**Background**

A builder of small assembly lines needs a motor-driven rotary index table. It carries work past eight stations and stands still at each one while the stations press, screw and test. The tables stand on benches in dry, heated halls and run two shifts a day. About 200 are needed a year. The product sits in the middle of its market, so cost matters, but lost accuracy costs more.

**Goals**

- Eight equal steps of 45° ± 0.1°, at least 45 steps a minute, with at least 0.35 s at rest in each.
- Carry 25 kg of tooling with an inertia of 5 kg m².
- At rest, take 1,300 N pressed down anywhere within the 130 mm tooling circle, and 45 N m about the dial's axis, without damage.
- A stationary centre for fixed tooling, with a clear passage of at least 18 mm for cables.
- A 24 V PNP signal that is on only while the dial is locked.

**Constraints**

- Supply: 460 V, three-phase, 60 Hz. The cabinet has contactors but no motion controller.
- Dial: Ø160 mm, with six M6 threads and two 8 mm pins on a 130 mm circle. Fixed centre: three M8 on a 42 mm circle.
- Base: 160 × 180 mm, flush with the bench's right edge. From the dial's axis (x right, y rear), M8 screws at (±69.5, 70) and (±48, −90) mm; 8 mm dowels at (±54.5, 70) and (0, −90) mm.
- Overall at most 340 × 360 mm in plan and 180 mm above the bench. Beyond the bench's edge, parts may hang 100 mm below its top.
- Mass at most 28 kg.

**Design reasoning**

## What the dial asks for

The cabinet can only switch a motor on and off, so the mechanism itself must make the stop, the lock and the smooth motion.

At rest, 45 N m must be held close to the axis. In motion, the torque depends on how gently the mechanism accelerates 5 kg m². I compare two mechanisms at 45 steps a minute, a cycle of 1.33 s.

| Option | Peak acceleration | Torque | Verdict |
|---|---|---|---|
| Eight-slot Geneva wheel | 0.70 × 4.71² = 15.5 rad/s² | 78 N m | Jerks at entry, and its slots need play |
| Barrel cam, 240° index, modified sine | 5.53 × 0.785 / 0.889² = 5.5 rad/s² | 27 N m | Chosen |

The cam keeps 120° for the dwell. At 50 turns a minute that gives 0.8 s of motion and 0.4 s at rest. The peak torque is then 34 N m.

## Cam, column and rollers in one small base

The fixed centre needs a hollow column through the dial, and the cam must pass beside it. The column has a 20 mm bore and a 25.8 mm stem; the cam is Ø58. With the cam axis 43 mm from the dial axis, 43 − 29 − 12.9 leaves 1.1 mm between them. The eight followers hang under the turret on the same 43 mm radius.

In dwell, two rollers straddle a rib on the cam. Rollers parallel to the dial axis would give a parallel rib, and lifting the cam would not change its preload. I splay the rollers 12°, so the rib is a wedge and lifting the cam by 0.1 mm tightens it by 0.016 mm. Both cam shaft bearings sit in eccentric covers with a throw of 1 mm. Turning these ±25° lifts the shaft ±0.42 mm, which moves the preload about 0.065 mm either way from its middle value of 0.02 mm.

45 N m in dwell puts 45,000 / 39.7 = 1,130 N on one roller, before preload. On 8 mm of contact that is 0.418 √(1,130 × 210,000 / (8 × 7)) = 860 MPa, so the cam is case-hardened. The Ø8 stud sees 1,130 × 6.5 / 50.3 = 146 MPa at the turret's face.

## Holding the dial level under a press

1,300 N at 65 mm tips the dial with 85 N m. One crossed roller bearing, 100 × 125 × 13, takes this and the weight. Its worst roller carries about (1,300 + 245 + 4 × 84,500 / 112.5) / 24 / 0.71 = 270 N. The bearing ring ends 0.2 mm above the deck, so its eight M5 screws clamp the outer race.

The follower circle must run true to this bearing. The output flange's bearing seat and the turret's pilot are therefore ground in one holding. Turret and flange are reamed together for two 6 mm dowels and stay a pair.

## A motor beside the bench

A motor in line with the cam shaft is too long. The gear starts 135 mm from the dial axis, the motor is 208 mm long, and the left cover reaches 88 mm the other way: 431 mm before any gears, against 340. A worm gearmotor on the shaft's end turns the motor rearward, and the table is 315 mm wide.

The worm has 34:1, so 1,700 rpm gives 50 steps a minute. From 120 W and an estimated efficiency of 0.6, the cam shaft gets 120 / 178 × 34 × 0.6 = 13.8 N m. The load asks 34 × 45/240 × 0.99 = 6.3 N m before cam losses.

The gearmotor sits on the eccentric cover's pilot and rises with the shaft. Its studs have 0.6 mm of room all round for the 0.42 mm lift.

A flag on the shaft's end covers an inductive sensor for about 112° at most, inside the 120° dwell. If a station needs longer than 0.4 s, the cabinet then drops the contactor and the spring brake closes.

Left open, the flag would catch fingers or a sleeve at 50 turns a minute. A fixed guard, an aluminium cup of Ø75, therefore covers flag and sensor. Two M4 × 40 screws hold it on the gear lid. Its bay passes over the sensor, and the sensor's bracket closes this bay until no straight way to the flag is wider than 4 mm. With the screws' heads the guard ends 227 mm from the dial axis, which makes the table 88 + 227 = 315 mm wide.

## Oil below, grease above

0.15 litre of oil stands 27 mm above the sole, and the cam dips 16 mm into it. A lip seal on the turret keeps it from the output bearing, which is greased through a nipple in the bearing ring.

## Materials and processes at 200 a year

| Piece | Material | Process, and what it asks of the shape |
|---|---|---|
| Housing | Cast iron GJL-300 | Sand cast: cored room with 1.5° draft and R4 round its floor and ceiling; then machined |
| Barrel cam | 16MnCr5 | Turned, track milled with stock, case-hardened, bore and guiding flanks ground |
| Cam shaft, turret | 42CrMo4 | Turned, seats ground; the turret's stud seats cut in one five-axis set-up |
| Output flange, bearing ring, seal carrier, column, column flange | C45 | Turned, fits ground |
| Two eccentric covers | C45 | Turned on two axes 1 mm apart, slotted |
| Adapter | C45 | Turned, flange milled |
| Drive cover, blind cover, switching cam | C45 | Milled; the drive cover's fits turned |
| Dial, centre cap, flag guard | Aluminium 6061-T6 | Turned, drilled, slotted |
| Front plate | Aluminium 6061-T6 | Milled |
| Housing cover | Steel S235 | Milled from flat bar |
| Sensor bracket | Steel S235 | Laser cut, bent, zinc plated |
| Rating plate | Aluminium 5052-H32 | Laser cut |
| Cover gasket | NBR | Cut from sheet |

A pattern pays for the housing because its room is 132 mm wide under a 120 mm deck opening, which would have to be undercut in a solid block.

The dial has a 12.5 mm slot to its edge, the cap a 10.5 mm slot, and the front plate two M8 threads.

Bought: the gearmotor with brake, cam followers in matched sets, all bearings, seals, sensor, sight glass, plugs, keys, locknuts, dowels and screws.

## Order of assembly

1. Fit the first locknut and taper bearing to the shaft. Lower the cam through the deck and pass the shaft through line bore and cam. Add the drive side's eccentric cover, then the second locknut, bearing and cover.
2. Stand the column on its pin; seat the seal carrier.
3. Join turret, followers, crossed bearing and output flange on the bench. Lower them into the cam at dwell and screw down the bearing ring.
4. Fit the column's upper bearing and flange, which centre the column, then tighten its nut.
5. Centre the cam with shims. Turn both eccentric covers equally until no station has play, then one 5° step more, and pin them.
6. Close the housing, fill and grease it. Fit gearmotor, flag, sensor, guard, dial, cap and plates.

## Check against the brief

| Target | Verdict |
|---|---|
| 45 steps a minute | Met at the estimated 1,700 rpm while the motor runs on through the dwells: 50. With a stop at each station it is slower |
| 0.35 s at rest | Met: 0.40 s |
| 45° ± 0.1° | To be tested. Pilot 0.005, fit 0.018 and stud 0.008 mm let each follower stand 0.031 mm off; two opposed errors give 0.062 / 43 rad = 0.083°. That leaves 0.013 mm for the output bearing's run-out, still to be added to the sum |
| 25 kg, 5 kg m² | Met by calculation: 6.3 of 13.8 N m; the efficiency, and an emergency stop in mid-index, are to be tested. A stop from 1.73 rad/s in under 5 × 1.73 / 45 = 0.19 s puts over 45 N m on the rollers: the brake's stopping time must be worked out before release, and a weaker brake chosen if it is shorter |
| 1,300 N press | To be tested; 270 N on the worst bearing roller |
| 45 N m at rest | To be tested with the preload; without it 860 MPa at the roller, 146 MPa in the stud, 35 MPa in the dial's dowels |
| 18 mm passage | Met: 20 mm; cables that leave downward need a hole in the bench. The brief's pattern has none there, so the buyer must be asked for it |
| Signal only when locked | Met: 112° of 120°. Stopping within the dwell is to be tested |
| Supply and cabinet | Met: 460 V motor, one contactor |
| Dial, centre and base patterns | Met: Ø160 with six M6 and two 8 mm pins on Ø130; three M8 on Ø42; housing 160 × 180 mm, its four screw and three dowel holes at the brief's points |
| 340 × 360 mm | Met: 315 × 326 mm |
| 180 mm above, 100 mm below | Met: 162 and 88 mm |
| 28 kg | Met: 25.1 kg estimated |
| Two shifts a day | Not shown: the life of followers, cam, bearings and worm gear at 50 steps a minute is to be calculated before release |
| Mid-market cost | Not costed; all pieces must first be priced at 200 a year |

Trade-offs I accept:

- Between 84° and 162° after mid-dwell, one roller drives alone with up to 0.02 mm of play. The dwell is unaffected.
- The drive suits inertia. A steady drag of 42 N m at mid-index would ask 42 × 1.76 × 45/240 = 13.9 N m before losses, over the rating.
- Resetting the preload means taking off the guard, flag, gearmotor and side covers.
- The oil bath needs a level table with the dial upward.
- The filler plug's head has only 12 mm to the front plate and is reached from above.

design.py (build123d, millimetres) builds the pieces and their assembly, and ends with product, the parts list, where each made piece names the folder of its shop programs. Its other words: bodies: what moves as one, the first standing still; joins: how the copies of a body hold; joints: a tree, each at 0 in the pose drawn; stops: copies that meet at the end of a range; couples: gears, screws, belts and cables; followers: pushed along until they touch; springs: their two ends; order: each copy with the way it comes from, and how far; show: about six seconds of the product at work; stands: false if it is held, hung or bolted down; mounted: what a wall, door or bench holds; pushed: stays until it is moved on; carries: the load of its use; yearly: how many are made in a year; spec: the ratings, loads, sizes and flows of such a product; drives: what moves each axis; tools: tool points with their payload; unit: two parts of one bought reducer or screw; harnesses: wires and cables with their ends, holds and runs, cut to length; fills: oil, gas, sand, potting or vacuum in a vessel, not drawn; tolerances: datums, sizes and fits that matter, by piece. Part 1 of 4:

FILE: design.py
"""Eight-station barrel-cam index table with a worm gear brakemotor.

Sizes count from the dial axis and the housing's sole; the terminal box hangs below the sole, down to the floor.
The cam shaft stands at mid-dwell.
"""

import math

from build123d import *


# ---------------------------------------------------------------- sizes

# Fits and edges
SLIP = 0.04  # a register's clearance, off the male part
PUSH_FIT = 0.02  # the like of a keyed seat
TIGHT, PIN_TIGHT, SMALL_PIN_TIGHT = 0.02, 0.01, 0.005  # a press fit's interference, on the male part; that of m6 dowels over and up to 3
EDGE, FINE_EDGE = 0.5, 0.3  # chamfers
LEAD_IN, SEAL_LEAD = 1.5, 2  # lengths of the lead-ins for an O-ring and for a lip
UNDERCUT, UNDERCUT_W = 0.25, 1.5  # the wheel's relief at a ground seat's shoulder
SEAL_T, SEAL_GRIP = 7, 0.5  # lip seals DIN 3760; the grip is what the shaft spreads a lip by
SEAL_TIGHT = 0.3  # their rubber jacket is so much larger than its seat
GARTER_D, GARTER_AT = 1.6, (1.5, 2)  # their garter spring, and its place from the shaft and the open side

# Indexing
STATIONS = 8
STEP = 360 / STATIONS
INDEX_ANGLE = 240
DWELL_ANGLE = 360 - INDEX_ANGLE
FOLLOWER_R = 43
CAM_Y, CAM_Z = -FOLLOWER_R, 40
EIGHTHS = [STEP * (k + 0.5) for k in range(STATIONS)]  # followers and ring screws

# Housing
HALF_W, HEIGHT = 80, 80
FRONT, REAR = -100, 80
FRONT_WALL, RECESS_X, RECESS_R = -82.5, 57, 8
FOOT_T, FOOT_R = 20, 2
FLOOR_T, DECK_T = 15, 16
REAR_PAD_X = 32
BOLT_X, LUG_Y, REAR_BOLT_Y = 69.5, -91.5, 70
LUG_MOUTH = 9  # the countersink of the lugs' M8
DOWEL_D, REAR_DOWEL_X = 8, 54.5
FOOT_BOLT_X, FOOT_Y = 48, -90
FOOT_SEAT_D, FOOT_SINK = 14, 5
FILLER_X, FILLER_Z = -31, 44

# Housing, inside
CAST_R, DRAFT = 4, 1.5
ROOM_R, ROOM_FRONT, ROOM_FLOOR = 66, -75, 17
CHEEK_X, CHEEK_END = 56, -14  # the thick walls that carry the cam shaft
CAM_ROOM, CAM_ROOM_L = 62, 76  # the cam's trough
SUMP_Z, GUTTER_X, GUTTER_W = 8.5, -37, 10  # the lowest oil lies under the cam, and a gutter leads it to the drain
DECK_OPENING, CARRIER_D, CARRIER_SINK = 120, 130, 6
BOSS_D, BOSS_TOP = 46, 22  # the column's seat
NUT_ROOM_D, NUT_ROOM_H = 46, 8  # takes the locknut's socket
HOLE_DEPTH, LUG_THREAD = 9, 20  # small threads and pin holes; the lugs' M8

# Oil ports
PLUG_D, PLUG_PITCH, PORT_DEPTH = 8, 1, 22
FILLER_L, FILLER_SINK = 6, 1.5
GLASS_Y, GLASS_Z = 4, 27  # the oil stands at the middle of the taper bearings' lowest rollers
DRAIN_D, DRAIN_L, DRAIN_THREAD = PLUG_D - PLUG_PITCH, 8, 10
DRAIN_Y, DRAIN_Z, DRAIN_DEPTH = GLASS_Y, SUMP_Z + DRAIN_D / 2 - 0.5, HALF_W + GUTTER_X
SIGHT_D, SIGHT_T, SIGHT_PORT = 16, 7, 12
SIGHT_TIGHT, SIGHT_GROOVE = 0.09, -4.5

# Housing cover, under the cam
LID_Y = -48
WINDOW_L, WINDOW_W, WINDOW_R = 94, 30, 8
LID_L, LID_W, LID_R = 118, 60, 6
LID_T, LID_SINK, LID_THREAD = 3, 3.5, 6
LID_BOSS = SUMP_Z - LID_SINK  # fills the window up to the gutter
GASKET_W, GASKET_T, GASKET_AT = 2.5, 2, 3.5  # its middle lies so far from the window
GASKET_GROOVE = (4, 1.6)  # width and depth: a fifth is squeezed when the cover lies on the iron
LID_SCREWS = [(x, y) for x in (-52.5, -17.5, 17.5, 52.5) for y in (-24.5, 24.5)]  # their holes end short of the oil

# Front plate
PLATE_T, PLATE_GAP, PLATE_HOLE_X = 15, 2.5, 70.5
PLATE_THREAD = 24
EAR_W, EAR_T, EAR_END = 20, 8, -84.5
EAR_CORNER, EAR_R = 2, 6.5  # an ear's bevel, and the corner of its seat
EAR_SCREW_Y, EAR_THREAD = -93, 14
EAR_SCREWS = [(side * (HALF_W - EAR_W / 2), EAR_SCREW_Y) for side in (-1, 1)]

# Rating plate
TAG_W, TAG_H, TAG_T = 60, 54, 0.8
TAG_Z, TAG_R = 41, 1.5
TAG_RIVETS = [(x, y) for x in (-26.5, 26.5) for y in (-23.5, 23.5)]
RIVET_D, RIVET_DEPTH = 2, 6

# Followers; they splay, so the rib between two of them is a wedge, and lifting the cam by 0.1 tightens it by 0.016
ROLLER_D, ROLLER_H = 14, 10
ROLLER_Z, SPLAY = 65.8, 12  # a roller's middle, on the follower circle; degrees by which its lower end leans outward
ROLLER_HEIGHT = ROLLER_Z - CAM_Z
STUD_D, STUD_L, STUD_COLLAR = 8, 14, 0.5
NEEDLES, NEEDLE_D = 24, 1

# Barrel cam; angles along the track count from the mid-dwell in which a roller first holds the rib
CAM_D, CAM_L, CAM_BORE = 58, 60, 22
PRELOAD = 0.02  # the rib is so much wider than the gap between two rollers, with the eccentric covers at mid-swing
BEARS = {1: (-198, 84), -1: (102, 468)}  # the braking and the driving flank are preloaded from and to
CROSSOVER_PLAY = 0.02  # while one roller drives alone, its groove is so much wider than it
GUIDES_ROLLER = {1: (-198, 162), -1: (84, 468)}  # each flank lies within that play from and to; the preload is back before the torque reverses
IDLE_CLEAR, IDLE_DRAFT = 0.3, 6  # elsewhere a roller turns clear of its idle flank, which leans back so that in dwell the roller lifts straight out
RUN_IN = 18  # degrees of the ramps on which a flank meets and leaves a roller
FLANK_FOOT, TRACK_ROOT_R = -ROLLER_H / 2 - 0.2, 3  # along a roller from its middle; the root below leaves room for the cam's lift and the wheel's run-out
RUN_OUT_T, RUN_OUT_D, RUN_OUT_R = 4, 39, 3.5
RUN_OUTS = ((1, 184, 244), (-1, -76, -32))  # end, from and to degrees

# Cam shaft, from the middle of the cam
SEAT_END, NECK_D = 27, 18.5
THREAD_D, THREAD_PITCH, THREAD_END = 20, 1, 40
JOURNAL_D, SHOULDER, JOURNAL_END = 15, CHEEK_X, 67.5
DRIVE_D, SHAFT_END, BLIND_END = 14, 219, 69
SEAL_LAND = (71, 83)  # hardened; it lies on the drive end, so the bearing's cone passes it with 0.5 all round
CAM_KEY, DRIVE_KEY = (6, 40, 3.5), (5, 40, 3)  # width, length, depth in the shaft; DIN 6885 A
CAM_KEYWAY, DRIVE_KEYWAY = 2.9, 2.3  # depth in the hub
CAM_KEYWAY_R = 0.5  # against cracks in the quench
TAB_SLOT, TAB_SLOT_AT = (4, 31, 2), 43
CENTRE_D, CENTRE_TAP, CENTRE_THREAD = 8, 5, 12.5  # tapped centres, DIN 332 D M5
TAPER_D, TAPER_T, SHIM_T = 35, 11.75, 0.5  # tapered roller bearings 30202; the shims are chosen to leave no end play
INPUT_SEAL_D = 26

# Eccentric bearing covers, from the housing's side outward
ECCENTRIC = 1  # both are always turned alike: 5 degrees lift the shaft by 0.09 and add 0.014 of preload; the swing gives 0.065 each way
LINE_BORE, COVER_SEAT_D, COVER_SINK = 45, 65, 9
SPIGOT_END, SPIGOT_GROOVE = CHEEK_X - HALF_W, -13
RIM_D, RIM_T = 64, 4
PILOT_D, REGISTER_H = 40, 2
SHAFT_WAY, SEAL_SEAT = 20, 8
CUP_FLOOR = SHOULDER + TAPER_T + SHIM_T - HALF_W
CUP_RELIEF, CUP_RELIEF_D = CUP_FLOOR + 3, 27
RIM_SCREW_R, RIM_SCREWS = 27.5, (50, 130, 230, 310)
RIM_SWING = 25  # the slots let a cover turn so many degrees each way
# The pin's holes are a vernier, so none is reamed after setting: at every 5 degrees of the swing one pair is in line
COVER_PIN_D, COVER_PIN_ANGLE = 3, 180
COVER_PIN_L, COVER_PIN_SINK = 16, 8  # it stands out of the rim, to be drawn with pliers
SEAT_PIN_HOLES = [COVER_PIN_ANGLE + 15 * k for k in range(-2, 3)]
RIM_PIN_HOLES = [COVER_PIN_ANGLE + 10 * k for k in range(-1, 2)]
JACK_HOLES, JACK_D = (90, 270), 4  # two of the cover's screws push it out

# Side covers and adapter
COVER_H, COVER_CORNER = 78, 2
DRIVE_COVER_W, DRIVE_COVER_T = 84, 12
BLIND_COVER_W, BLIND_COVER_T = 68, 8
PILOT_ROOM = (PILOT_D + 2 * ECCENTRIC + 1, REGISTER_H + 0.5)
COVER_SCREWS = [(u, v) for u in (-26.5, 26.5) for v in (-31, 31)]
STUDS = [(u, v) for u in (-36.5, 36.5) for v in (-33, 33)]
STUD_PROUD = 32
STUD_HOLE = 6.2  # drive cover and adapter rise and sink with the cam shaft
ADAPTER_X = HALF_W + DRIVE_COVER_T
ADAPTER_D, ADAPTER_L, ADAPTER_T = 65, 43, 10
ADAPTER_BORE, ADAPTER_WALL = 56, 6
WEEP_D, WEEP_AT = 4, 22  # under the tube: what a seal lets by runs out and is seen
GEAR_SPIGOT, GEAR_SCREW_R = 36, 23  # the gearcase's mounting face

# Bearing ring and output flange
RING_D, RING_H = 158, 29
FLANGE_D, FLANGE_TOP = 110, 112
RING_BORE = FLANGE_D + 1

# Output bearing and its seals
CROSS_BORE, CROSS_D, CROSS_T = 100, 125, 13
CROSS_Z = 91
RACE_SEAT = (CROSS_Z - HEIGHT + 0.5, CROSS_Z - HEIGHT + CROSS_T)  # in the bearing ring, over the deck
RING_GAP, NIP = 0.2, 0.05  # the ring ends short of the deck, and the flange short of the turret, so that their screws clamp the races
RING_SCREW_R, RING_SCREW_SEAT = 72, 22
WIPER_D, WIPER_T, WIPER_Z = 116, 2, 25.8  # over the deck
OUTPUT_SEAL_D, CARRIER_LIP = 120, 3
GREASE_Z, GREASE_GROOVE = CROSS_Z - HEIGHT + CROSS_T / 2, (2, 1)  # over the deck; width and depth of the groove round the outer race
GREASE_HOLES, GREASE_HOLE_D = 3, 1.5  # in the outer race
NIPPLE_D, NIPPLE_L, NIPPLE_THREAD = 6, 6, 9  # funnel nipple DIN 3405 A M6
NIPPLE_ANGLE, NIPPLE_ROOM, NIPPLE_SINK = 135, 12, 4

# Turret
TURRET_D, TURRET_BORE, TURRET_Z = 105, 66, 70
TURRET_COLLAR, PILOT_H = 2.5, 4
TURRET_FIT = 0.01  # off the flange's ground pilot, which centres the follower circle on the output bearing
PILOT_ZONE, STUD_ZONE = 0.01, 0.016  # position tolerances of that pilot and of each stud's seat
SKIRT_D, SKIRT_H = 103, 9
TURRET_SCREW_R, TURRET_SCREWS = 42, (0, 45, 135, 180, 225, 315)
TURRET_SEAT, TURRET_THREAD = 7, 12.5
TURRET_PINS, TURRET_PIN_D, TURRET_PIN_L = (90, 270), 6, 32  # their holes are reamed in one go through flange and turret; the dial covers them
TURRET_PIN_SINK, PUNCH_D = 14, 3  # a step keeps the dowels from dropping onto the cam; a punch drives them out
FOLLOWER_SEAT_D, STUD_PUNCH_D = 15, 4  # the spot face under a stud's collar, and the hole by which it is driven out
STUD_HOLE_DEPTH = STUD_L + 1
GRUB_D, GRUB_L, GRUB_DEPTH = 4, 8, 11
GRUB_R, GRUB_Z = SKIRT_D / 2, 6.5

# Column and its flange
COLUMN_BORE, HEAD_TOP = 20, 114
HEAD_SCREW_R, HEAD_SCREWS, HEAD_SINK = 16, (30, 150, 270), 4.5

# Column
COLUMN_D, COLUMN_GROOVE = 26, 15
COLUMN_FLOAT = 0.2  # foot and pin have this play, so that the head's bearing centres the column before its nut is tightened
COLUMN_THREAD, COLUMN_PITCH = 25, 1.5
COLUMN_RELIEF_D, COLUMN_RELIEF = 23, (8.5, 11.5)
COLLAR_D, COLLAR_T, COLLAR_FLAT = 44, 4, 13.5
COLUMN_PIN, COLUMN_PIN_D, PIN_SINK = (0, 17.5), 4, 7
HEAD_CONE = (70, 88)  # from and to
HEAD_BEARING, HEAD_BEARING_Z = (40, 52, 7), 93  # ball bearing 61808
HEAD_FLOAT = 0.5  # under its outer ring: the output bearing alone sets the flange's height
COLUMN_TOP = HEAD_BEARING_Z + HEAD_BEARING[2]
HEAD_PILOT = (25, 1.5)  # diameter and height
HEAD_D, HEAD_SEAL_D, HEAD_THREAD = 45, 55, 9

# Dial
DIAL_D, DIAL_Z, DIAL_H = 160, 110, 35
DIAL_RECESS, DIAL_SLOT = 75, 12.5
TOOLING_R, TOOLING_START = 65, 15
TOOLING_HOLES = range(TOOLING_START, 360, 60)
PIN_ANGLES, PIN_D, PIN_PROUD = (45, 225), 8, 16
TOOLING_THREAD, PIN_DEPTH = 15, 17
DIAL_BORE, DIAL_WEB = 52, 10
DIAL_SCREW_R, DIAL_SCREWS = 32.5, range(30, 360, 60)
DIAL_PINS, DIAL_PIN_D = (60, 240), 5
DIAL_THREAD, DIAL_PIN_DEPTH = 10, 9  # in the output flange

# Centre cap
CAP_D, CAP_H = 70, 48
CAP_SLOT, CAP_SLOT_ANGLE = 10.5, 150
CAP_SCREW_R, CAP_SCREWS = 17.5, (60, 180, 300)
CAP_SCREW_D, CAP_SINK = 5, 5.5
CAP_TAP_R, CAP_TAPS = 21, (0, 120, 240)
CAP_FOOT, CAP_THREAD = 13, 16

# Switching cam
FLAG_T = 10
FLAG_X = SHAFT_END - FLAG_T
FLAG_R, FLAG_ANGLE = 19.5, 78  # the sensor's face widens the signal to 112 degrees at most, which lies inside the dwell
FLAG_BACK = 15
FLAG_CORNERS = ((4, 15), (FLAG_BACK, 5.5))
SET_SCREW_D, SET_SCREW_L = 5, 8
SHAFT_FLAT, SHAFT_FLAT_L = 6, 9

# Sensor and bracket, from the cam axis
SENSOR_W, SENSOR_L, SOCKET_L = 8, 42, 7
SENSOR_X, SENSOR_TOP, SENSOR_GAP = 214.5, 4, 1.2  # it is surely on within 1.6 and off beyond 2.8; the cam's corners pass at 4.7
SENSOR_Y = -FLAG_R - SENSOR_GAP  # its face
SENSOR_SCREWS = (-20, -32)
BRACKET_T, BRACKET_BEND = 2.5, 2
FOOT_L, FOOT_HALF, FOOT_CORNER = 20, 10, 3
ARM_STEP = -14  # the arm passes under the switching cam
ARM_SKIRT = (-30, 2)  # the arm reaches down to the gear lid, and so closes the guard's bay
LIP_DROP, LIP_L = -42, 14
LIP_START, LIP_END = 11, 22
BRACKET_SCREWS, BRACKET_SLIDE = [(-32.5, 5), (-32.5, -5)], 1  # slots set the sensor's gap

# Flag guard, from the cam axis and the gear lid's face
GUARD_D, GUARD_H, GUARD_END = 75, 35.5, 2.5
GUARD_MOUTH, GUARD_BORE = (59, 12), 48  # the mouth, diameter and depth, clears the gear lid's boss
GUARD_BAY, GUARD_FOOT_ROOM = (-30, -15), 7.5  # for the sensor with its bracket's arm, and over the bracket's screws
GUARD_SCREWS = [(0, -33.5), (0, 33.5)]

# Gearcase
GEAR_X, GEAR_D = ADAPTER_X + ADAPTER_L, 76
GEAR_SEAM, GEAR_FACE, GEAR_BOSS = 182, 187.5, 198
GEAR_CONE = (56, 37)  # the lid's diameters at its face and at its boss
WORM_DISTANCE = 31
MOTOR_X, MOTOR_Z = 159, CAM_Z - WORM_DISTANCE
NOSE_D, NOSE_Y, BLEND = 36, -80, 1.5
PARTING_W, PARTING_H = 0.8, 0.15  # the die's seam round the drum
NECK_OD, NECK_T, NECK_SCREW_R = 79, 4.5, 33

# Worm gear
RATIO, MODULE = 34, 1.4
WORM_D, WORM_LEAD, WORM_TURNS = 2 * WORM_DISTANCE - RATIO * MODULE, math.pi * MODULE, 6
WHEEL_W, WHEEL_HUB_D, WHEEL_WAY = 12, 34, 30
WHEEL_BEARING, WHEEL_SEATS = (25, 37, 7), (144, 167)  # ball bearings 61805
WHEEL_SEAL_D, WHEEL_SEALS = 35, (WHEEL_SEATS[0] - SEAL_SEAT, WHEEL_SEATS[1] + WHEEL_BEARING[2] + SEAL_SEAT)  # their backs; they go in before the bearings
WORM_BEARING, WORM_SEAT = (10, 26, 8), -72
WORM_SEAL_D, WORM_SEAL_Y = 30, -10
GEAR_ROOM, GEAR_PLUG_R = 58, 21
GEAR_LID_SPIGOT, GEAR_LID_SCREW_R = 6, 33.5
GEAR_LID_GROOVE = GEAR_SEAM - GEAR_LID_SPIGOT / 2
NECK_SPIGOT = (34, 2)  # diameter and height

# Cam shaft in the gearmotor: the flange locates the unit; its hollow shaft bears only along the key, and may stand 0.75 mrad askew
HUB_START = GEAR_X - 4
HUB_FIT, HUB_RELIEF_D = 0.03, 13.6
HUB_RELIEFS = ((HUB_START - 1, MOTOR_X - DRIVE_KEY[1] / 2 - SEAL_LEAD), (MOTOR_X + DRIVE_KEY[1] / 2 + SEAL_LEAD, GEAR_BOSS))
KEYWAYS = ((CAM_KEY, CAM_BORE, 0), (DRIVE_KEY, DRIVE_D, MOTOR_X), (TAB_SLOT, THREAD_D, -TAB_SLOT_AT), (TAB_SLOT, THREAD_D, TAB_SLOT_AT))

# Motor; stations along it are y
SHELL_D, SHELL_BORE = 102, 92
FINS, FIN_D = 40, 119
FIN_TIP, TIE_FIN_TIP, TOP_FIN_TIP = 1.4, 2.4, 3.4
FIN_TAPER, ROOT_R = 1.2, 1
FRAME_START, FRAME_END = 29, 130
CONE_END, SHIELD_END = 24, 149
LUG_START, LUG_END = 16, 142
FRONT_LUG_W, REAR_LUG_W, LUG_H = 15.5, 21.5, 18
TIE_R, TIES = 55, range(45, 360, 90)
COWL_D, COWL_T, COWL_R = 121, 1, 9
COWL_START, COWL_END = 131.5, 208
COWL_SCREW_Y, COWL_SCREWS = 136, [a + 7 for a in TIES]
GRILLE, GRILLE_HOLE, GRILLE_PITCH = (14, 47), 7, 9  # between these radii

# Motor, inside
CORE_START, CORE_END = 48, 96
ROTOR_D, ROTOR_BORE, ROTOR_GAP = 50, 18, 0.3
BARS, BAR_R, BAR_D = 18, 22, 4.5
END_RING, END_RING_T = (32, 49), 6
SLOTS, SLOT_MOUTH = 24, 2
SLOT = ((26.3, 3.6), (37.5, 6.4))  # a slot's ends: radius and width
WINDING_HEAD, WINDING_HEAD_T, WINDING_CLEAR = (52, 82), 12, 1
SHIELD_WALL, SHIELD_RIBS = 3, 6
FRONT_HUB, REAR_HUB = (51, 21), (51, 133)  # diameter and end
FRONT_BEARING, FRONT_SEAT = (20, 42, 12), 4  # ball bearing 6004: it and the seal pass over the worm
ROTOR_COLLAR = (24, 4)  # diameter and width
REAR_BEARING, REAR_SEAT = (12, 32, 10), 134
FRONT_SEAT_END, REAR_SEAT_END = FRONT_SEAT + FRONT_BEARING[2], REAR_SEAT + REAR_BEARING[2]
ROTOR_GROOVE, SHIELD_GROOVE, BORE_CLIP_T = 19, 44.5, 1.75  # the locating bearing's circlips, DIN 471 and DIN 472
CLIP_T, CLIP_GROOVE_W = 1.2, 1.3
DISC_SPRING, DISC_SPRING_H = (20.4, 31.7, 0.4), 0.7  # on the floating bearing; 1.1 high when free

# Brake and fan
BRAKE_D, MAGNET_END = 88, 173
GUIDE_R, GUIDES = 41.5, (90, 210, 330)
GUIDE_NOTCH = (5, 2)  # in the magnet's edge at each guide pin: width and length
BRAKE_LEAD = (355, 160)  # the leads' angle and station
FAN_D, FAN_Y = 100, 181
FAN_DISC_D, FAN_DISC_T = 85, 3.5
FAN_SEAM = 0.6  # the groove round the disc's rim
FAN_HUB_D, FAN_HUB_END = 22, 194
BLADES, BLADE_T = range(45, 360, 60), 2.5
ROTOR_END = 205.5
GAP_THREAD, GAP_WASHER = 8, (8.4, 16, 1.6)  # the nut on the shaft's end sets the air gap; ISO 7089

# Brake, inside
AIR_GAP = 0.3
BRAKE_BORE, COIL, COIL_DEPTH = 26, (52, 74), 18
LINING_BORE, LINING_T = 66, 3
GUIDE_PIN, GUIDE_SINK = (4, 12), 8
MAGNET_SCREWS, MAGNET_SINK = (30, 150, 270), 7
GROMMET_D, GROMMET_Y = 8, 137.5
SPRING_R, SPRING_DEPTH = 20.5, 14
BRAKE_SPRING = (7, 1.2, 8)  # outside, wire and turns; 17.5 long when free
FAN_SPRING = (16, 1.6, 6)  # 30 long when free
FAN_HUB_START, FAN_SEAT_END = 168, 191
FAN_KEY, FAN_KEYWAY = (4, 14, 2.5), 1.8

# Terminal box; depths count from the motor axis
BOX_W, BOX_R, BOX_Y = 92, 6, 82
BOX_FLOOR, BOX_RIM, BOX_LID = 61, 89, 8
BOX_WALL, BOX_GASKET_T = 3, 1
BOX_H = BOX_RIM - BOX_FLOOR - BOX_GASKET_T
ENTRY_X, ENTRY_DEPTH, ENTRY_D = 17, 76, 16
SOLE_Z = BOX_RIM + BOX_LID - MOTOR_Z  # above the floor

# Terminal box, inside
BOX_FOOT, BOX_FOOT_Y = (52, 76), 5
LEAD_WINDOW, LEAD_WINDOW_Y = (30, 18), 30
BOX_CORNERS = [(x, y) for x in (-40, 40) for y in (-40, 40)]
BOX_SCREWS = [(x, y) for x in (-21, 21) for y in (9, 32)]
BOARD_L, BOARD_W, BOARD_H = 50, 32, 12
BOARD_Y, BOARD_TOP = -14, BOX_WALL + BOARD_H
BOARD_SINK = 9  # the earthed screws' heads lie deep in wells, over 7 from live metal through air and along the board
TERMINAL_PITCH, TERMINAL_ROWS = 16, 20
TERMINAL_L, LUG_T, TERMINAL_NUT_H = 10, 0.8, 3.2
LINK_LEVEL = BOARD_TOP + LUG_T + TERMINAL_NUT_H  # on the nuts that hold the winding's lugs
LINE_ROW, STAR_ROW = BOARD_Y + TERMINAL_ROWS / 2, BOARD_Y - TERMINAL_ROWS / 2
TERMINALS = [(k * TERMINAL_PITCH, y) for y in (LINE_ROW, STAR_ROW) for k in (1, 0, -1)]
BOARD_SCREWS = [(side * TERMINAL_PITCH / 2, BOARD_Y) for side in (-1, 1)]
BRAKE_TERMINALS = TERMINALS[1:3]  # V1 and W1 carry the rectifier's lugs too
EARTH_AT, EARTH_TOP = (36, -10), 11
RECTIFIER, RECTIFIER_AT = (15, 34, 14), (-35, 6)
RECTIFIER_SCREW, RECTIFIER_FOOT, RECTIFIER_PITCH = (-3.5, 0), 5, 7.5

# Standard sizes, by the thread
PITCH = {3: 0.5, 4: 0.7, 5: 0.8, 6: 1, 8: 1.25}
TAP_DRILL = {3: 2.5, 4: 3.3, 5: 4.2, 6: 5, 8: 6.8}
CLEAR = {2: 2.2, 3: 3.4, 4: 4.5, 5: 5.5, 6: 6.6, 8: 9}
COUNTERBORE = {4: 8, 5: 10, 6: 11}
CAP_HEAD = {3: (5.5, 2.5), 4: (7, 3), 5: (8.5, 4), 6: (10, 5)}  # head, key
WASHER = {4: (4.3, 9, 0.8), 5: (5.3, 10, 1)}  # ISO 7089
SUNK_HEAD = 2.24  # ISO 10642, times the thread
RING_GROOVE = {1.5: (2, 1.15), 2: (2.7, 1.55)}  # width and depth, by the O-ring's cord

UP = (Align.CENTER, Align.CENTER, Align.MIN)
DOWN = (Align.CENTER, Align.CENTER, Align.MAX)
CUT = Mode.SUBTRACT


# ---------------------------------------------------------------- helpers


def polar(r, angle, z=0):
    return (r * math.cos(math.radians(angle)), r * math.sin(math.radians(angle)), z)


def on_cam(x):
    """A plane on the cam axis at x that faces +x; its x points toward the dial axis."""
    return Plane((x, CAM_Y, CAM_Z), x_dir=(0, 1, 0), z_dir=(1, 0, 0))


def on_bore(way):
    """The like facing out of a side of the housing, on the line bore, which lies in front of the cam axis by the covers' eccentricity."""
    return Plane((way * HALF_W, CAM_Y - ECCENTRIC, CAM_Z), x_dir=(0, 1, 0), z_dir=(way, 0, 0))


def radial(r, angle, z):
    """A plane at radius r that faces away from the z axis."""
    return Plane(polar(r, angle, z), x_dir=(0, 0, 1), z_dir=polar(1, angle))


def half_section(*points):
    """The face through (radius, z) points that is revolved about z."""
    return Face(Wire.make_polygon([(r, 0, z) for r, z in points]))


def ring_section(bore, outside, z0, z1):
    return half_section((bore / 2, z0), (outside / 2, z0), (outside / 2, z1), (bore / 2, z1))


def hexagon(flats, z=0):
    return Face(Wire.make_polygon([polar(flats / math.sqrt(3), a, z) for a in range(0, 360, 60)]))


def drilled(d, depth):
    """A blind hole down from z = 0, with the drill's point."""
    return Solid.revolve(half_section((0, 0), (d / 2, 0), (d / 2, -depth), (0, -depth - 0.3 * d)), 360, Axis.Z)


def tapped(d, depth):
    """A blind thread down from z = 0; its core hole goes three pitches further."""
    core, end = TAP_DRILL[d], depth + 3 * PITCH[d]
    section = half_section((0, 0), (d / 2, 0), (d / 2, -depth), (core / 2, -depth), (core / 2, -end), (0, -end - 0.3 * core))
    return Solid.revolve(section, 360, Axis.Z)


def lead_in(d):
    """The 30 degree mouth of a bore that goes down from z = 0."""
    return Solid.make_cone(d / 2, d / 2 + LEAD_IN * math.tan(math.radians(30)), LEAD_IN, Plane.XY.offset(-LEAD_IN))


def ring_groove(r, bore, z, cord):
    """Corners of an O-ring's groove at z, upward, on a spigot of radius r in that bore."""
    width, depth = RING_GROOVE[cord]
    return [(r, z - width / 2), (bore / 2 - depth, z - width / 2), (bore / 2 - depth, z + width / 2), (r, z + width / 2)]


def undercut(r, z, way, inside=False):
    """Corners of the relief of a ground seat of radius r, from its shoulder at z; the seat runs on that way."""
    floor, end = r + UNDERCUT if inside else r - UNDERCUT, z + way * UNDERCUT_W
    return [(floor, z), (floor, end), (r, end)]


def cover_outline(width):
    with BuildSketch() as outline:
        Rectangle(width, COVER_H)
        chamfer(outline.vertices(), COVER_CORNER)
    return outline.sketch


# ---------------------------------------------------------------- the cam's track


def modified_sine(t):
    """The share of a step that is done at the share t of the index angle."""
    if t < 1 / 8:
        rise = math.pi * t - math.sin(4 * math.pi * t) / 4
    elif t < 7 / 8:
        rise = 2 + math.pi * t - 9 / 4 * math.sin((4 * t + 1) * math.pi / 3)
    else:
        rise = 4 + math.pi * t - math.sin(4 * math.pi * t) / 4
    return rise / (4 + math.pi)


def dial_angle(cam_angle):
    """How far the dial has turned when the cam has turned so far from mid-dwell."""
    turns, rest = divmod(cam_angle - DWELL_ANGLE / 2, 360)
    return STEP * (turns + modified_sine(min(rest / INDEX_ANGLE, 1)))


def follower_seat(angle=0):
    """The plane on which a stud's collar bears, over the turret's lower face; its z runs up the stud, and its x outward."""
    return Plane(Rot(0, 0, angle) * Pos(FOLLOWER_R, 0, ROLLER_Z - TURRET_Z) * Rot(0, -SPLAY, 0) * Pos(0, 0, ROLLER_H / 2 + STUD_COLLAR))


def roller_axis(cam_angle, up):
    """The point of a roller's axis so far up from its middle, as seen from the cam."""
    rise, inward, _ = polar(up, SPLAY)
    forward, along, _ = polar(FOLLOWER_R - inward, STEP / 2 - dial_angle(cam_angle))
    return Vector(-CAM_Y - forward, ROLLER_HEIGHT + rise, along).rotate(Axis.Z, -cam_angle)


def ramp(angle, start, end):
    """Rises smoothly from 0 to 1 between two angles."""
    return (1 - math.cos(math.pi * min(max((angle - start) / (end - start), 0), 1))) / 2


def beyond(cam_angle, first, last):
    """Is 0 between two cam angles, and rises to 1 on the ramps before and after them."""
    return 1 - ramp(cam_angle, first - RUN_IN, first) + ramp(cam_angle, last, last + RUN_IN)


def flank_gap(cam_angle, up, side):
    """Between a flank and its roller; two flanks that bear share the preload."""
    idle = IDLE_CLEAR + (up - FLANK_FOOT) * math.tan(math.radians(IDLE_DRAFT))
    return (PRELOAD + CROSSOVER_PLAY) * beyond(cam_angle, *BEARS[side]) + idle * beyond(cam_angle, *GUIDES_ROLLER[side]) - PRELOAD / 2


def track_ways(cam_angle, up):
    """The directions across the track and out of it, square to the travel of that point of a roller's axis."""
    travel = (roller_axis(cam_angle + 0.01, up) - roller_axis(cam_angle - 0.01, up)).normalized()
    across = (roller_axis(cam_angle, 1) - roller_axis(cam_angle, 0)).cross(travel).normalized()
    return across, travel.cross(across)


def flank_point(cam_angle, up, side, off=0):
    """Where a flank comes nearest to the roller so far up from its middle, or the point so far off the flank there."""
    across, _ = track_ways(cam_angle, up)
    return roller_axis(cam_angle, up) + across * side * (ROLLER_D / 2 + flank_gap(cam_angle, up, side) - off)


def track_section(cam_angle):
    """Both lines of contact up to beyond the rim, their roots and the floor."""
    across, out = track_ways(cam_angle, FLANK_FOOT)
    flanks, roots = [], []
    for side in (1, -1):
        flanks.append([flank_point(cam_angle, up, side) for up in (FLANK_FOOT, 0, ROLLER_H / 2 + 1)])
        centre = flank_point(cam_angle, FLANK_FOOT, side, TRACK_ROOT_R)
        roots.append([centre + way.normalized() * TRACK_ROOT_R for way in (-out, across * side - out, across * side)])
    arc, line = Edge.make_three_point_arc, Edge.make_line
    return Wire([arc(*roots[0]), arc(*flanks[0]), line(flanks[0][2], flanks[1][2]), arc(*flanks[1][::-1]), arc(*roots[1][::-1]), line(roots[1][0], roots[0][0])])


def cam_track():
    """The room that one roller sweeps in three indexes and the two dwells between them."""
    start, stretch = -DWELL_ANGLE // 2 - INDEX_ANGLE, DWELL_ANGLE
    end = start + 3 * INDEX_ANGLE + 2 * DWELL_ANGLE
    skin = [face for angle in (start, end) for face in Shell.make_loft([track_section(angle), Vertex(roller_axis(angle, 0))], ruled=True).faces()]
    for first in range(start, end, stretch):
        skin += Shell.make_loft([track_section(angle) for angle in range(first, first + stretch + 1, 3)]).faces()
    return Solid(Shell(skin)).fix()


# ---------------------------------------------------------------- housing and column


def housing_room():
    """The cored room: round for the turret, square for the cam, drafted from the cam's level"""
    side = [(CHEEK_X, ROOM_FRONT), (CHEEK_X, CHEEK_END), (ROOM_R, CHEEK_END + ROOM_R - CHEEK_X), (ROOM_R, 0)]
    with BuildPart() as room:
        with BuildSketch(Plane.XY.offset(CAM_Z)) as plan:
            with BuildLine():
                Polyline(*[(-x, y) for x, y in reversed(side)], *side)
                CenterArc((0, 0), ROOM_R, 0, 180)
            make_face()
            fillet(plan.vertices().sort_by(Axis.Y)[:6], 2 * CAST_R)
        extrude(plan.sketch, HEIGHT - DECK_T - CAM_Z, taper=DRAFT)
        extrude(-plan.sketch.face(), CAM_Z - ROOM_FLOOR, taper=DRAFT)
        levels = room.edges().filter_by(Plane.XY).group_by(Axis.Z)
        fillet(levels[0] + levels[-1], CAST_R)
        revolve(half_section((0, ROOM_FLOOR), (BOSS_D / 2 + CAST_R, ROOM_FLOOR), (BOSS_D / 2, BOSS_TOP), (0, BOSS_TOP)), Axis.Z, mode=CUT)
        fillet(room.faces().sort_by(Axis.Z)[0].inner_wires()[0].edges(), CAST_R)
        with BuildPart(on_cam(0)) as cam_room:
            Cylinder(CAM_ROOM / 2, CAM_ROOM_L)
            fillet(cam_room.edges().filter_by(GeomType.CIRCLE), CAST_R - 1)
        with BuildPart() as gutter:
            with BuildSketch(Plane.XY.offset(SUMP_Z)):
                SlotCenterPoint((GUTTER_X, (CAM_Y + DRAIN_Y) / 2), (GUTTER_X, DRAIN_Y), GUTTER_W)
            extrude(amount=BOSS_TOP - SUMP_Z, taper=-2 * DRAFT)
            fillet(gutter.edges().group_by(Axis.Z)[0], CAST_R - 1)
    return room.part


def front_recess():
    """Between the lugs, over the foot."""
    with BuildPart() as recess:
        with BuildSketch(Location((0, FRONT_WALL, FOOT_T))):
            RectangleRounded(2 * RECESS_X, 2 * (FRONT_WALL - FRONT), RECESS_R, align=(Align.CENTER, Align.MAX))
        extrude(amount=HEIGHT)
        fillet(recess.edges().group_by(Axis.Z)[0], FOOT_R)
    return recess.part


def bolt_pockets():
    """Across both rear corners, between the flanges."""
    with BuildPart() as pockets:
        with BuildSketch(radial((REAR_PAD_X + REAR) / math.sqrt(2), 45, FLOOR_T)):
            RectangleRounded(HEIGHT - DECK_T - FLOOR_T, HALF_W + 2 * CAST_R, 2 * CAST_R, align=(Align.MIN, Align.CENTER))
        extrude(amount=HALF_W / 2)
        fillet(pockets.faces().sort_by(Axis((0, 0, 0), (1, 1, 0)))[0].edges(), CAST_R)
        mirror(about=Plane.YZ)
    return pockets.part


def window_outline(wider=0):
    with BuildSketch() as window:
        RectangleRounded(WINDOW_L + 2 * wider, WINDOW_W + 2 * wider, WINDOW_R + wider)
    return window.sketch


def gasket_band(width):
    with BuildSketch() as band:
        add(window_outline(GASKET_AT + width / 2))
        add(window_outline(GASKET_AT - width / 2), mode=CUT)
    return band.sketch


def lid_seat():
    with BuildSketch() as seat:
        RectangleRounded(LID_L + 2 * EDGE, LID_W + 2 * EDGE, LID_R + EDGE)
    return seat.sketch


def lid_outline():
    """Seen from below; a bay clears the column's nut."""
    with BuildSketch() as outline:
        RectangleRounded(LID_L, LID_W, LID_R)
        with Locations((0, LID_Y)):
            Circle(NUT_ROOM_D / 2, mode=CUT)
    return outline.sketch


def ear_seats():
    """Under both lugs, open to the front and the side"""
    with BuildSketch() as seats:
        with Locations((HALF_W - EAR_W - 2, EAR_END + EDGE)):
            RectangleRounded(1.75 * EAR_W, 1.5 * EAR_W, EAR_R, align=(Align.MIN, Align.MAX))
        mirror(about=Plane.YZ)
    return seats.sketch


def make_housing():
    with BuildPart() as housing:
        with Locations((0, (FRONT + REAR) / 2)):
            Box(2 * HALF_W, REAR - FRONT, HEIGHT, align=UP)
        add(front_recess(), mode=CUT)
        chamfer(housing.edges(Select.NEW).group_by(Axis.Z)[-1], EDGE)
        add(bolt_pockets(), mode=CUT)
        add(housing_room(), mode=CUT)
        # Output axis: carrier seat, column seat and the room for its nut
        with Locations((0, 0, HEIGHT)):
            CounterBoreHole(DECK_OPENING / 2, CARRIER_D / 2, CARRIER_SINK, DECK_T + CAST_R)
            add(lead_in(CARRIER_D), mode=CUT)
            with Locations(*[polar(RING_SCREW_R, a) for a in EIGHTHS]):
                add(tapped(5, HOLE_DEPTH), mode=CUT)
        with Locations(-Plane.XY):
            CounterBoreHole(COLUMN_D / 2, NUT_ROOM_D / 2, NUT_ROOM_H, BOSS_TOP + 1)
        with Locations((0, 0, BOSS_TOP)):
            add(lead_in(COLUMN_D), mode=CUT)
            with Locations(COLUMN_PIN):
                add(drilled(COLUMN_PIN_D, HOLE_DEPTH), mode=CUT)
        # Cam axis: one bore through both walls, with a seat at each end for the rim of an eccentric cover
        with Locations(on_bore(1)):
            Cylinder(LINE_BORE / 2, 2 * HALF_W, align=DOWN, mode=CUT)
        with Locations(on_bore(1), on_bore(-1)), Locations((0, 0, -COVER_SINK)):
            Cylinder(COVER_SEAT_D / 2, COVER_SINK, align=UP, mode=CUT)
            add(lead_in(LINE_BORE), mode=CUT)
            with Locations(*[polar(RIM_SCREW_R, a) for a in RIM_SCREWS]):
                add(tapped(4, HOLE_DEPTH), mode=CUT)
            with Locations(*[polar(RIM_SCREW_R, a) for a in SEAT_PIN_HOLES]):
                add(drilled(COVER_PIN_D, HOLE_DEPTH), mode=CUT)
        for side, screws in ((on_cam(HALF_W), STUDS), (on_bore(-1), COVER_SCREWS)):
            with Locations(side), Locations(*screws):
                add(tapped(5, HOLE_DEPTH), mode=CUT)
        # Window to the cam, and the seats of its cover and of the front plate
        extrude(Pos(0, LID_Y) * window_outline(), BOSS_TOP, mode=CUT)
        extrude(Pos(0, LID_Y) * lid_seat(), LID_SINK, mode=CUT)
        extrude(Pos(0, LID_Y, LID_SINK) * gasket_band(GASKET_GROOVE[0]), GASKET_GROOVE[1], mode=CUT)
        with Locations(Location((0, LID_Y, LID_SINK), (180, 0, 0))), Locations(*LID_SCREWS):
            add(tapped(4, LID_THREAD), mode=CUT)
        extrude(ear_seats(), EAR_T, dir=(0, 0, 1), mode=CUT)
        with Locations(*[Location((x, y, EAR_T), (180, 0, 0)) for x, y in EAR_SCREWS]):
            add(tapped(6, EAR_THREAD), mode=CUT)
        # Mounting and dowel holes
        for side in (-1, 1):
            with Locations((side * BOLT_X, LUG_Y, HEIGHT)):
                add(tapped(8, LUG_THREAD), mode=CUT)
                Cone(0, LUG_MOUTH / 2, LUG_MOUTH / 2, align=DOWN, mode=CUT)
            with Locations((side * BOLT_X, REAR_BOLT_Y, HEIGHT)):
                Hole(CLEAR[8] / 2)
            with Locations((side * REAR_DOWEL_X, REAR_BOLT_Y, HEIGHT)):
                Hole(DOWEL_D / 2)
            with Locations((side * FOOT_BOLT_X, FOOT_Y, FOOT_T)):
                CounterBoreHole(CLEAR[8] / 2, FOOT_SEAT_D / 2, FOOT_SINK)
        with Locations((0, FOOT_Y, FOOT_T)):
            Hole(DOWEL_D / 2)
        # Oil ports: filler and drain M8 x 1, and the sight glass's seat
        with Locations(Location((FILLER_X, FRONT_WALL, FILLER_Z), (90, 0, 0))):
            CounterBoreHole(PLUG_D / 2, FOOT_SEAT_D / 2, FILLER_SINK, PORT_DEPTH)
        with Locations(Location((-HALF_W, DRAIN_Y, DRAIN_Z), (0, -90, 0))):
            Cylinder(PLUG_D / 2, DRAIN_THREAD, align=DOWN, mode=CUT)
            add(drilled(DRAIN_D, DRAIN_DEPTH), mode=CUT)
        with Locations(Location((-HALF_W, GLASS_Y, GLASS_Z), (0, -90, 0))):
            CounterBoreHole(SIGHT_PORT / 2, SIGHT_D / 2, SIGHT_T, PORT_DEPTH)
        with Locations(Location((0, REAR, TAG_Z), (-90, 0, 0))), Locations(*TAG_RIVETS):
            add(drilled(RIVET_D, RIVET_DEPTH), mode=CUT)
    return housing.part


def make_housing_cover():
    with BuildPart() as cover:
        extrude(lid_outline(), LID_T)
        extrude(window_outline(-EDGE), -LID_BOSS)
        with Locations((0, 0, LID_T)), Locations(*LID_SCREWS):
            CounterSinkHole(CLEAR[4] / 2, SUNK_HEAD * 2, counter_sink_angle=90)
    return cover.part


def make_cover_gasket():
    with BuildPart() as gasket:
        extrude(gasket_band(GASKET_W), GASKET_T)
    return gasket.part


def make_front_plate():
    """Stands clear of the lugs, on two ears that are screwed under them."""
    back = FRONT - PLATE_GAP
    with BuildPart() as plate:
        with Locations((0, back - PLATE_T / 2)):
            Box(2 * HALF_W, PLATE_T, HEIGHT, align=UP)
            with Locations((-PLATE_HOLE_X, 0, HEIGHT), (PLATE_HOLE_X, 0, HEIGHT)):
                add(tapped(8, PLATE_THREAD), mode=CUT)
        chamfer(plate.edges().group_by(Axis.Y)[0], FINE_EDGE)
        # Ears
        with BuildSketch() as ears:
            with Locations(*[(x, back) for x, _ in EAR_SCREWS]):
                Rectangle(EAR_W, EAR_END - back, align=(Align.CENTER, Align.MIN))
            chamfer(ears.vertices().group_by(Axis.Y)[-1].sort_by(Axis.X)[1:3], EAR_CORNER)
        extrude(amount=EAR_T)
        with Locations(*[Location((x, y, 0), (180, 0, 0)) for x, y in EAR_SCREWS]):
            CounterSinkHole(CLEAR[6] / 2, SUNK_HEAD * 3, counter_sink_angle=90)
    return plate.part


def make_rating_plate():
    with BuildPart() as plate:
        with BuildSketch():
            RectangleRounded(TAG_W, TAG_H, TAG_R)
            with Locations(*TAG_RIVETS):
                Circle(CLEAR[RIVET_D] / 2, mode=CUT)
        extrude(amount=TAG_T)
    return plate.part


def make_column():
    """Stands on its collar, pinned against turning; the collar's flat lets it down past the cam"""
    bore, stem, seat, thread = COLUMN_BORE / 2, (COLUMN_D - COLUMN_FLOAT) / 2, (HEAD_BEARING[0] - PUSH_FIT) / 2, COLUMN_THREAD / 2
    (thread_end, relief_end), relief, collar, collar_top = COLUMN_RELIEF, COLUMN_RELIEF_D / 2, COLLAR_D / 2, BOSS_TOP + COLLAR_T
    pilot, top = (HEAD_PILOT[0] - SLIP) / 2, COLUMN_TOP + HEAD_PILOT[1]
    with BuildPart() as column:
        section = half_section(
            (bore, 2 * EDGE), (bore + EDGE, EDGE), (thread - 1, EDGE), (thread, EDGE + 1), (thread, thread_end),  # M25 x 1.5
            (relief, thread_end), (relief, relief_end), (stem, relief_end), *ring_groove(stem, COLUMN_D, COLUMN_GROOVE, 1.5),
            (stem, BOSS_TOP), (collar, BOSS_TOP), (collar, collar_top), (stem, collar_top), (stem, HEAD_CONE[0]), (collar, HEAD_CONE[1]),
            (collar, HEAD_BEARING_Z), *undercut(seat, HEAD_BEARING_Z, 1), (seat, COLUMN_TOP - 1), (seat - EDGE, COLUMN_TOP),  # bearing seat 40 g6
            (pilot, COLUMN_TOP), (pilot, top - FINE_EDGE), (pilot - FINE_EDGE, top), (bore + EDGE, top), (bore, top - EDGE),
        )
        revolve(section, Axis.Z)
        with Locations((0, -COLLAR_FLAT, BOSS_TOP)):
            Box(COLLAR_D, COLLAR_D, COLLAR_T, align=(Align.CENTER, Align.MAX, Align.MIN), mode=CUT)
        with Locations((*COLUMN_PIN, BOSS_TOP)):
            Cylinder((COLUMN_PIN_D + COLUMN_FLOAT) / 2, COLLAR_T, align=UP, mode=CUT)
        with Locations(*[polar(HEAD_SCREW_R, a, COLUMN_TOP) for a in HEAD_SCREWS]):
            add(tapped(4, HEAD_THREAD), mode=CUT)
    return column.part

def make_column_flange():
    """Keeps the column's bearing on its seat and carries the cap; its rim is the seal's land, and its threads are blind."""
    bore, pilot, rim, sink, top = COLUMN_BORE / 2, HEAD_PILOT[0] / 2, HEAD_D / 2, HEAD_PILOT[1] + 0.5, HEAD_TOP - COLUMN_TOP
    with BuildPart() as flange:
        section = half_section(
            (bore, sink), (pilot, sink), (pilot, EDGE), (pilot + EDGE, 0), (rim - FINE_EDGE, 0), (rim, FINE_EDGE), (rim, top - LEAD_IN),
            (rim - LEAD_IN / 2, top), (bore + EDGE, top), (bore, top - EDGE),
        )
        revolve(section, Axis.Z)
        with Locations(*[polar(HEAD_SCREW_R, a, top) for a in HEAD_SCREWS]):
            CounterBoreHole(CLEAR[4] / 2, COUNTERBORE[4] / 2, HEAD_SINK)
        with Locations(*[polar(CAP_SCREW_R, a, top) for a in CAP_SCREWS]):
            add(tapped(CAP_SCREW_D, HEAD_THREAD), mode=CUT)
    return flange.part


# ---------------------------------------------------------------- cam shaft


def make_cam_shaft():
    """Along z from the middle of the cam; the keyways face +x."""
    seat, thread, neck, journal, drive = (CAM_BORE - PUSH_FIT) / 2, THREAD_D / 2, NECK_D / 2, (JOURNAL_D + TIGHT) / 2, (DRIVE_D - HUB_FIT) / 2
    relief_end, centre = SEAT_END + 2 * THREAD_PITCH, CENTRE_D / 2 / math.tan(math.radians(30))
    half = [
        (seat, SEAT_END), (neck, SEAT_END), (neck, relief_end), (thread, relief_end),
        (thread, THREAD_END - 0.75), (neck, THREAD_END), (neck, SHOULDER), *undercut(journal, SHOULDER, 1),  # M20 x 1, bearing seat 15 n6
    ]
    reliefs = [corner for a, b in HUB_RELIEFS for corner in ((drive, a - SEAL_LEAD), (HUB_RELIEF_D / 2, a), (HUB_RELIEF_D / 2, b), (drive, b + SEAL_LEAD))]
    with BuildPart() as shaft:
        section = half_section(
            (0, centre - BLIND_END), (CENTRE_D / 2, -BLIND_END), (journal - EDGE, -BLIND_END), (journal, 1 - BLIND_END),
            *[(r, -z) for r, z in reversed(half)], *half, (journal, JOURNAL_END), (drive, JOURNAL_END + SEAL_LEAD), *reliefs,  # drive end 14 f7
            (drive, SHAFT_END - EDGE), (drive - EDGE, SHAFT_END), (CENTRE_D / 2, SHAFT_END), (0, SHAFT_END - centre),
        )
        revolve(section, Axis.Z)
        with Locations(Location((0, 0, SHAFT_END)), Location((0, 0, -BLIND_END), (180, 0, 0))):
            add(tapped(CENTRE_TAP, CENTRE_THREAD), mode=CUT)
        # Keyways, and slots for the tab washers
        for (width, length, depth), d, z in KEYWAYS:
            with BuildSketch(radial(d / 2 - depth, 0, z)):
                SlotOverall(length, width)
            extrude(amount=width, mode=CUT)
        # Flat for the switching cam's set screw
        with Locations(radial(SHAFT_FLAT, 0, SHAFT_END)):
            Box(2 * SHAFT_FLAT_L, DRIVE_D, 2, align=UP, mode=CUT)
    return shaft.part


def cam_blank():
    with BuildPart() as blank:
        Cylinder(CAM_D / 2, CAM_L)
        Hole(CAM_BORE / 2)
        chamfer(blank.edges().filter_by(GeomType.CIRCLE).group_by(SortBy.RADIUS)[0], EDGE)
    return blank.part


def run_out(way, first, last):
    section = ring_section(RUN_OUT_D, CAM_D + 4, way * (CAM_L / 2 - RUN_OUT_T), way * CAM_L / 2)
    with BuildPart() as notch:
        revolve(section.rotate(Axis.Z, first), Axis.Z, last - first)
        fillet(notch.edges().filter_by(Axis.Z), RUN_OUT_R)
    return notch.part


def make_barrel_cam():
    with BuildPart() as cam:
        add(cam_blank())
        add(cam_track(), mode=CUT)
        # The outer walls are cut back where the track runs out
        for way, first, last in RUN_OUTS:
            add(run_out(way, first, last), mode=CUT)
        # Keyway, DIN 6885
        with BuildSketch():
            RectangleRounded(CAM_BORE / 2 + CAM_KEYWAY, CAM_KEY[0], CAM_KEYWAY_R, align=(Align.MIN, Align.CENTER))
        extrude(amount=CAM_L / 2, both=True, mode=CUT)
    return cam.part


def rim_slot():
    """One of the eccentric cover's curved slots, about the x axis."""
    with BuildSketch() as slot:
        with BuildLine(mode=Mode.PRIVATE):
            middle = CenterArc((0, 0), RIM_SCREW_R, -RIM_SWING, 2 * RIM_SWING)
        SlotArc(middle, CLEAR[4])
    return slot.sketch


def make_eccentric_cover():
    """About its spigot. Pilot, cup and seal lie off centre, so turning the pair lifts the cam's rib between the rollers"""
    spigot, rim, pilot, rim_top = (LINE_BORE - SLIP) / 2, RIM_D / 2, (PILOT_D - SLIP) / 2, RIM_T - COVER_SINK
    cup, relief, way, seal, seal_floor = TAPER_D / 2, CUP_RELIEF_D / 2, SHAFT_WAY / 2, INPUT_SEAL_D / 2, REGISTER_H - SEAL_SEAT
    off_centre, cam_axis = Pos(ECCENTRIC, 0), Axis((ECCENTRIC, 0, 0), (0, 0, 1))
    with BuildPart() as cover:
        body = half_section(
            (0, SPIGOT_END), (spigot - EDGE, SPIGOT_END), (spigot, SPIGOT_END + LEAD_IN), *ring_groove(spigot, LINE_BORE, SPIGOT_GROOVE, 2),
            (spigot, -COVER_SINK), (rim - EDGE, -COVER_SINK), (rim, EDGE - COVER_SINK), (rim, rim_top), (0, rim_top),
        )
        revolve(body, Axis.Z)
        revolve(off_centre * half_section((0, rim_top), (pilot, rim_top), (pilot, REGISTER_H - EDGE), (pilot - EDGE, REGISTER_H), (0, REGISTER_H)), cam_axis)
        # Cup seat 35 H7, seal seat 26 H8
        seats = half_section(
            (0, SPIGOT_END), (cup + EDGE, SPIGOT_END), (cup, SPIGOT_END + 1), (cup, CUP_FLOOR), (relief, CUP_FLOOR), (relief, CUP_RELIEF), (way, CUP_RELIEF),
            (way, seal_floor), (seal, seal_floor), (seal, REGISTER_H - 1), (seal + EDGE, REGISTER_H), (0, REGISTER_H),
        )
        revolve(off_centre * seats, cam_axis, mode=CUT)
        with BuildSketch(Plane.XY.offset(-COVER_SINK)):
            with Locations(*[Rot(0, 0, a) for a in RIM_SCREWS]):
                add(rim_slot())
            with Locations(*[polar(RIM_SCREW_R, a) for a in RIM_PIN_HOLES]):
                Circle(COVER_PIN_D / 2)
            with Locations(*[polar(RIM_SCREW_R, a) for a in JACK_HOLES]):
                Circle(JACK_D / 2)  # tapped
        extrude(amount=RIM_T, mode=CUT)
    return cover.part


def make_blind_cover():
    with BuildPart() as cover:
        extrude(cover_outline(BLIND_COVER_W), BLIND_COVER_T)
        chamfer(cover.edges().filter_by(Plane.XY), EDGE)
        Cylinder(PILOT_ROOM[0] / 2, PILOT_ROOM[1], align=UP, mode=CUT)
        with Locations((0, 0, BLIND_COVER_T)), Locations(*COVER_SCREWS):
            CounterSinkHole(CLEAR[5] / 2, SUNK_HEAD * 2.5, counter_sink_angle=90)
    return cover.part


def make_drive_cover():
    """The spacer under the adapter: it sits on the eccentric cover's pilot, so the gearmotor follows the cam shaft as that is set."""
    with BuildPart() as cover:
        extrude(cover_outline(DRIVE_COVER_W), DRIVE_COVER_T)
        chamfer(cover.edges().group_by(Axis.Z)[-1], EDGE)
        # Register for the adapter, and the bore
        with Locations((0, 0, DRIVE_COVER_T)):
            Cylinder((ADAPTER_BORE - SLIP) / 2, REGISTER_H, align=UP)
        Hole(PILOT_D / 2)
        levels = cover.edges().filter_by(GeomType.CIRCLE).group_by(Axis.Z)
        chamfer(levels[0] + levels[-1], EDGE)
        with Locations(*STUDS):
            Hole(STUD_HOLE / 2)
    return cover.part


def make_adapter():
    with BuildPart() as adapter:
        extrude(cover_outline(DRIVE_COVER_W), ADAPTER_T)
        Cylinder(ADAPTER_D / 2, ADAPTER_L, align=UP)
        with Locations(-Plane.XY):
            CounterBoreHole(GEAR_SPIGOT / 2, ADAPTER_BORE / 2, ADAPTER_L - ADAPTER_WALL)
        levels = adapter.edges().group_by(Axis.Z)
        chamfer(levels[0] + levels[-1], EDGE)
        with Locations(*STUDS):
            Hole(STUD_HOLE / 2)
        with Locations(*GEAR_SCREWS):
            Hole(CLEAR[5] / 2)
        with Locations(radial(0, 270, WEEP_AT)):
            Cylinder(WEEP_D / 2, ADAPTER_D, align=UP, mode=CUT)
    return adapter.part


def flag_outline():
    """The round flag points to -x; steep flats take the rest of the rim back from the sensor."""
    side = [polar(FLAG_R, 180 - FLAG_ANGLE / 2)[:2], *FLAG_CORNERS]
    with BuildSketch() as outline:
        with BuildLine():
            CenterArc((0, 0), FLAG_R, 180 - FLAG_ANGLE / 2, FLAG_ANGLE)
            Polyline(*[(x, -y) for x, y in side], *reversed(side))
        make_face()
    return outline.sketch
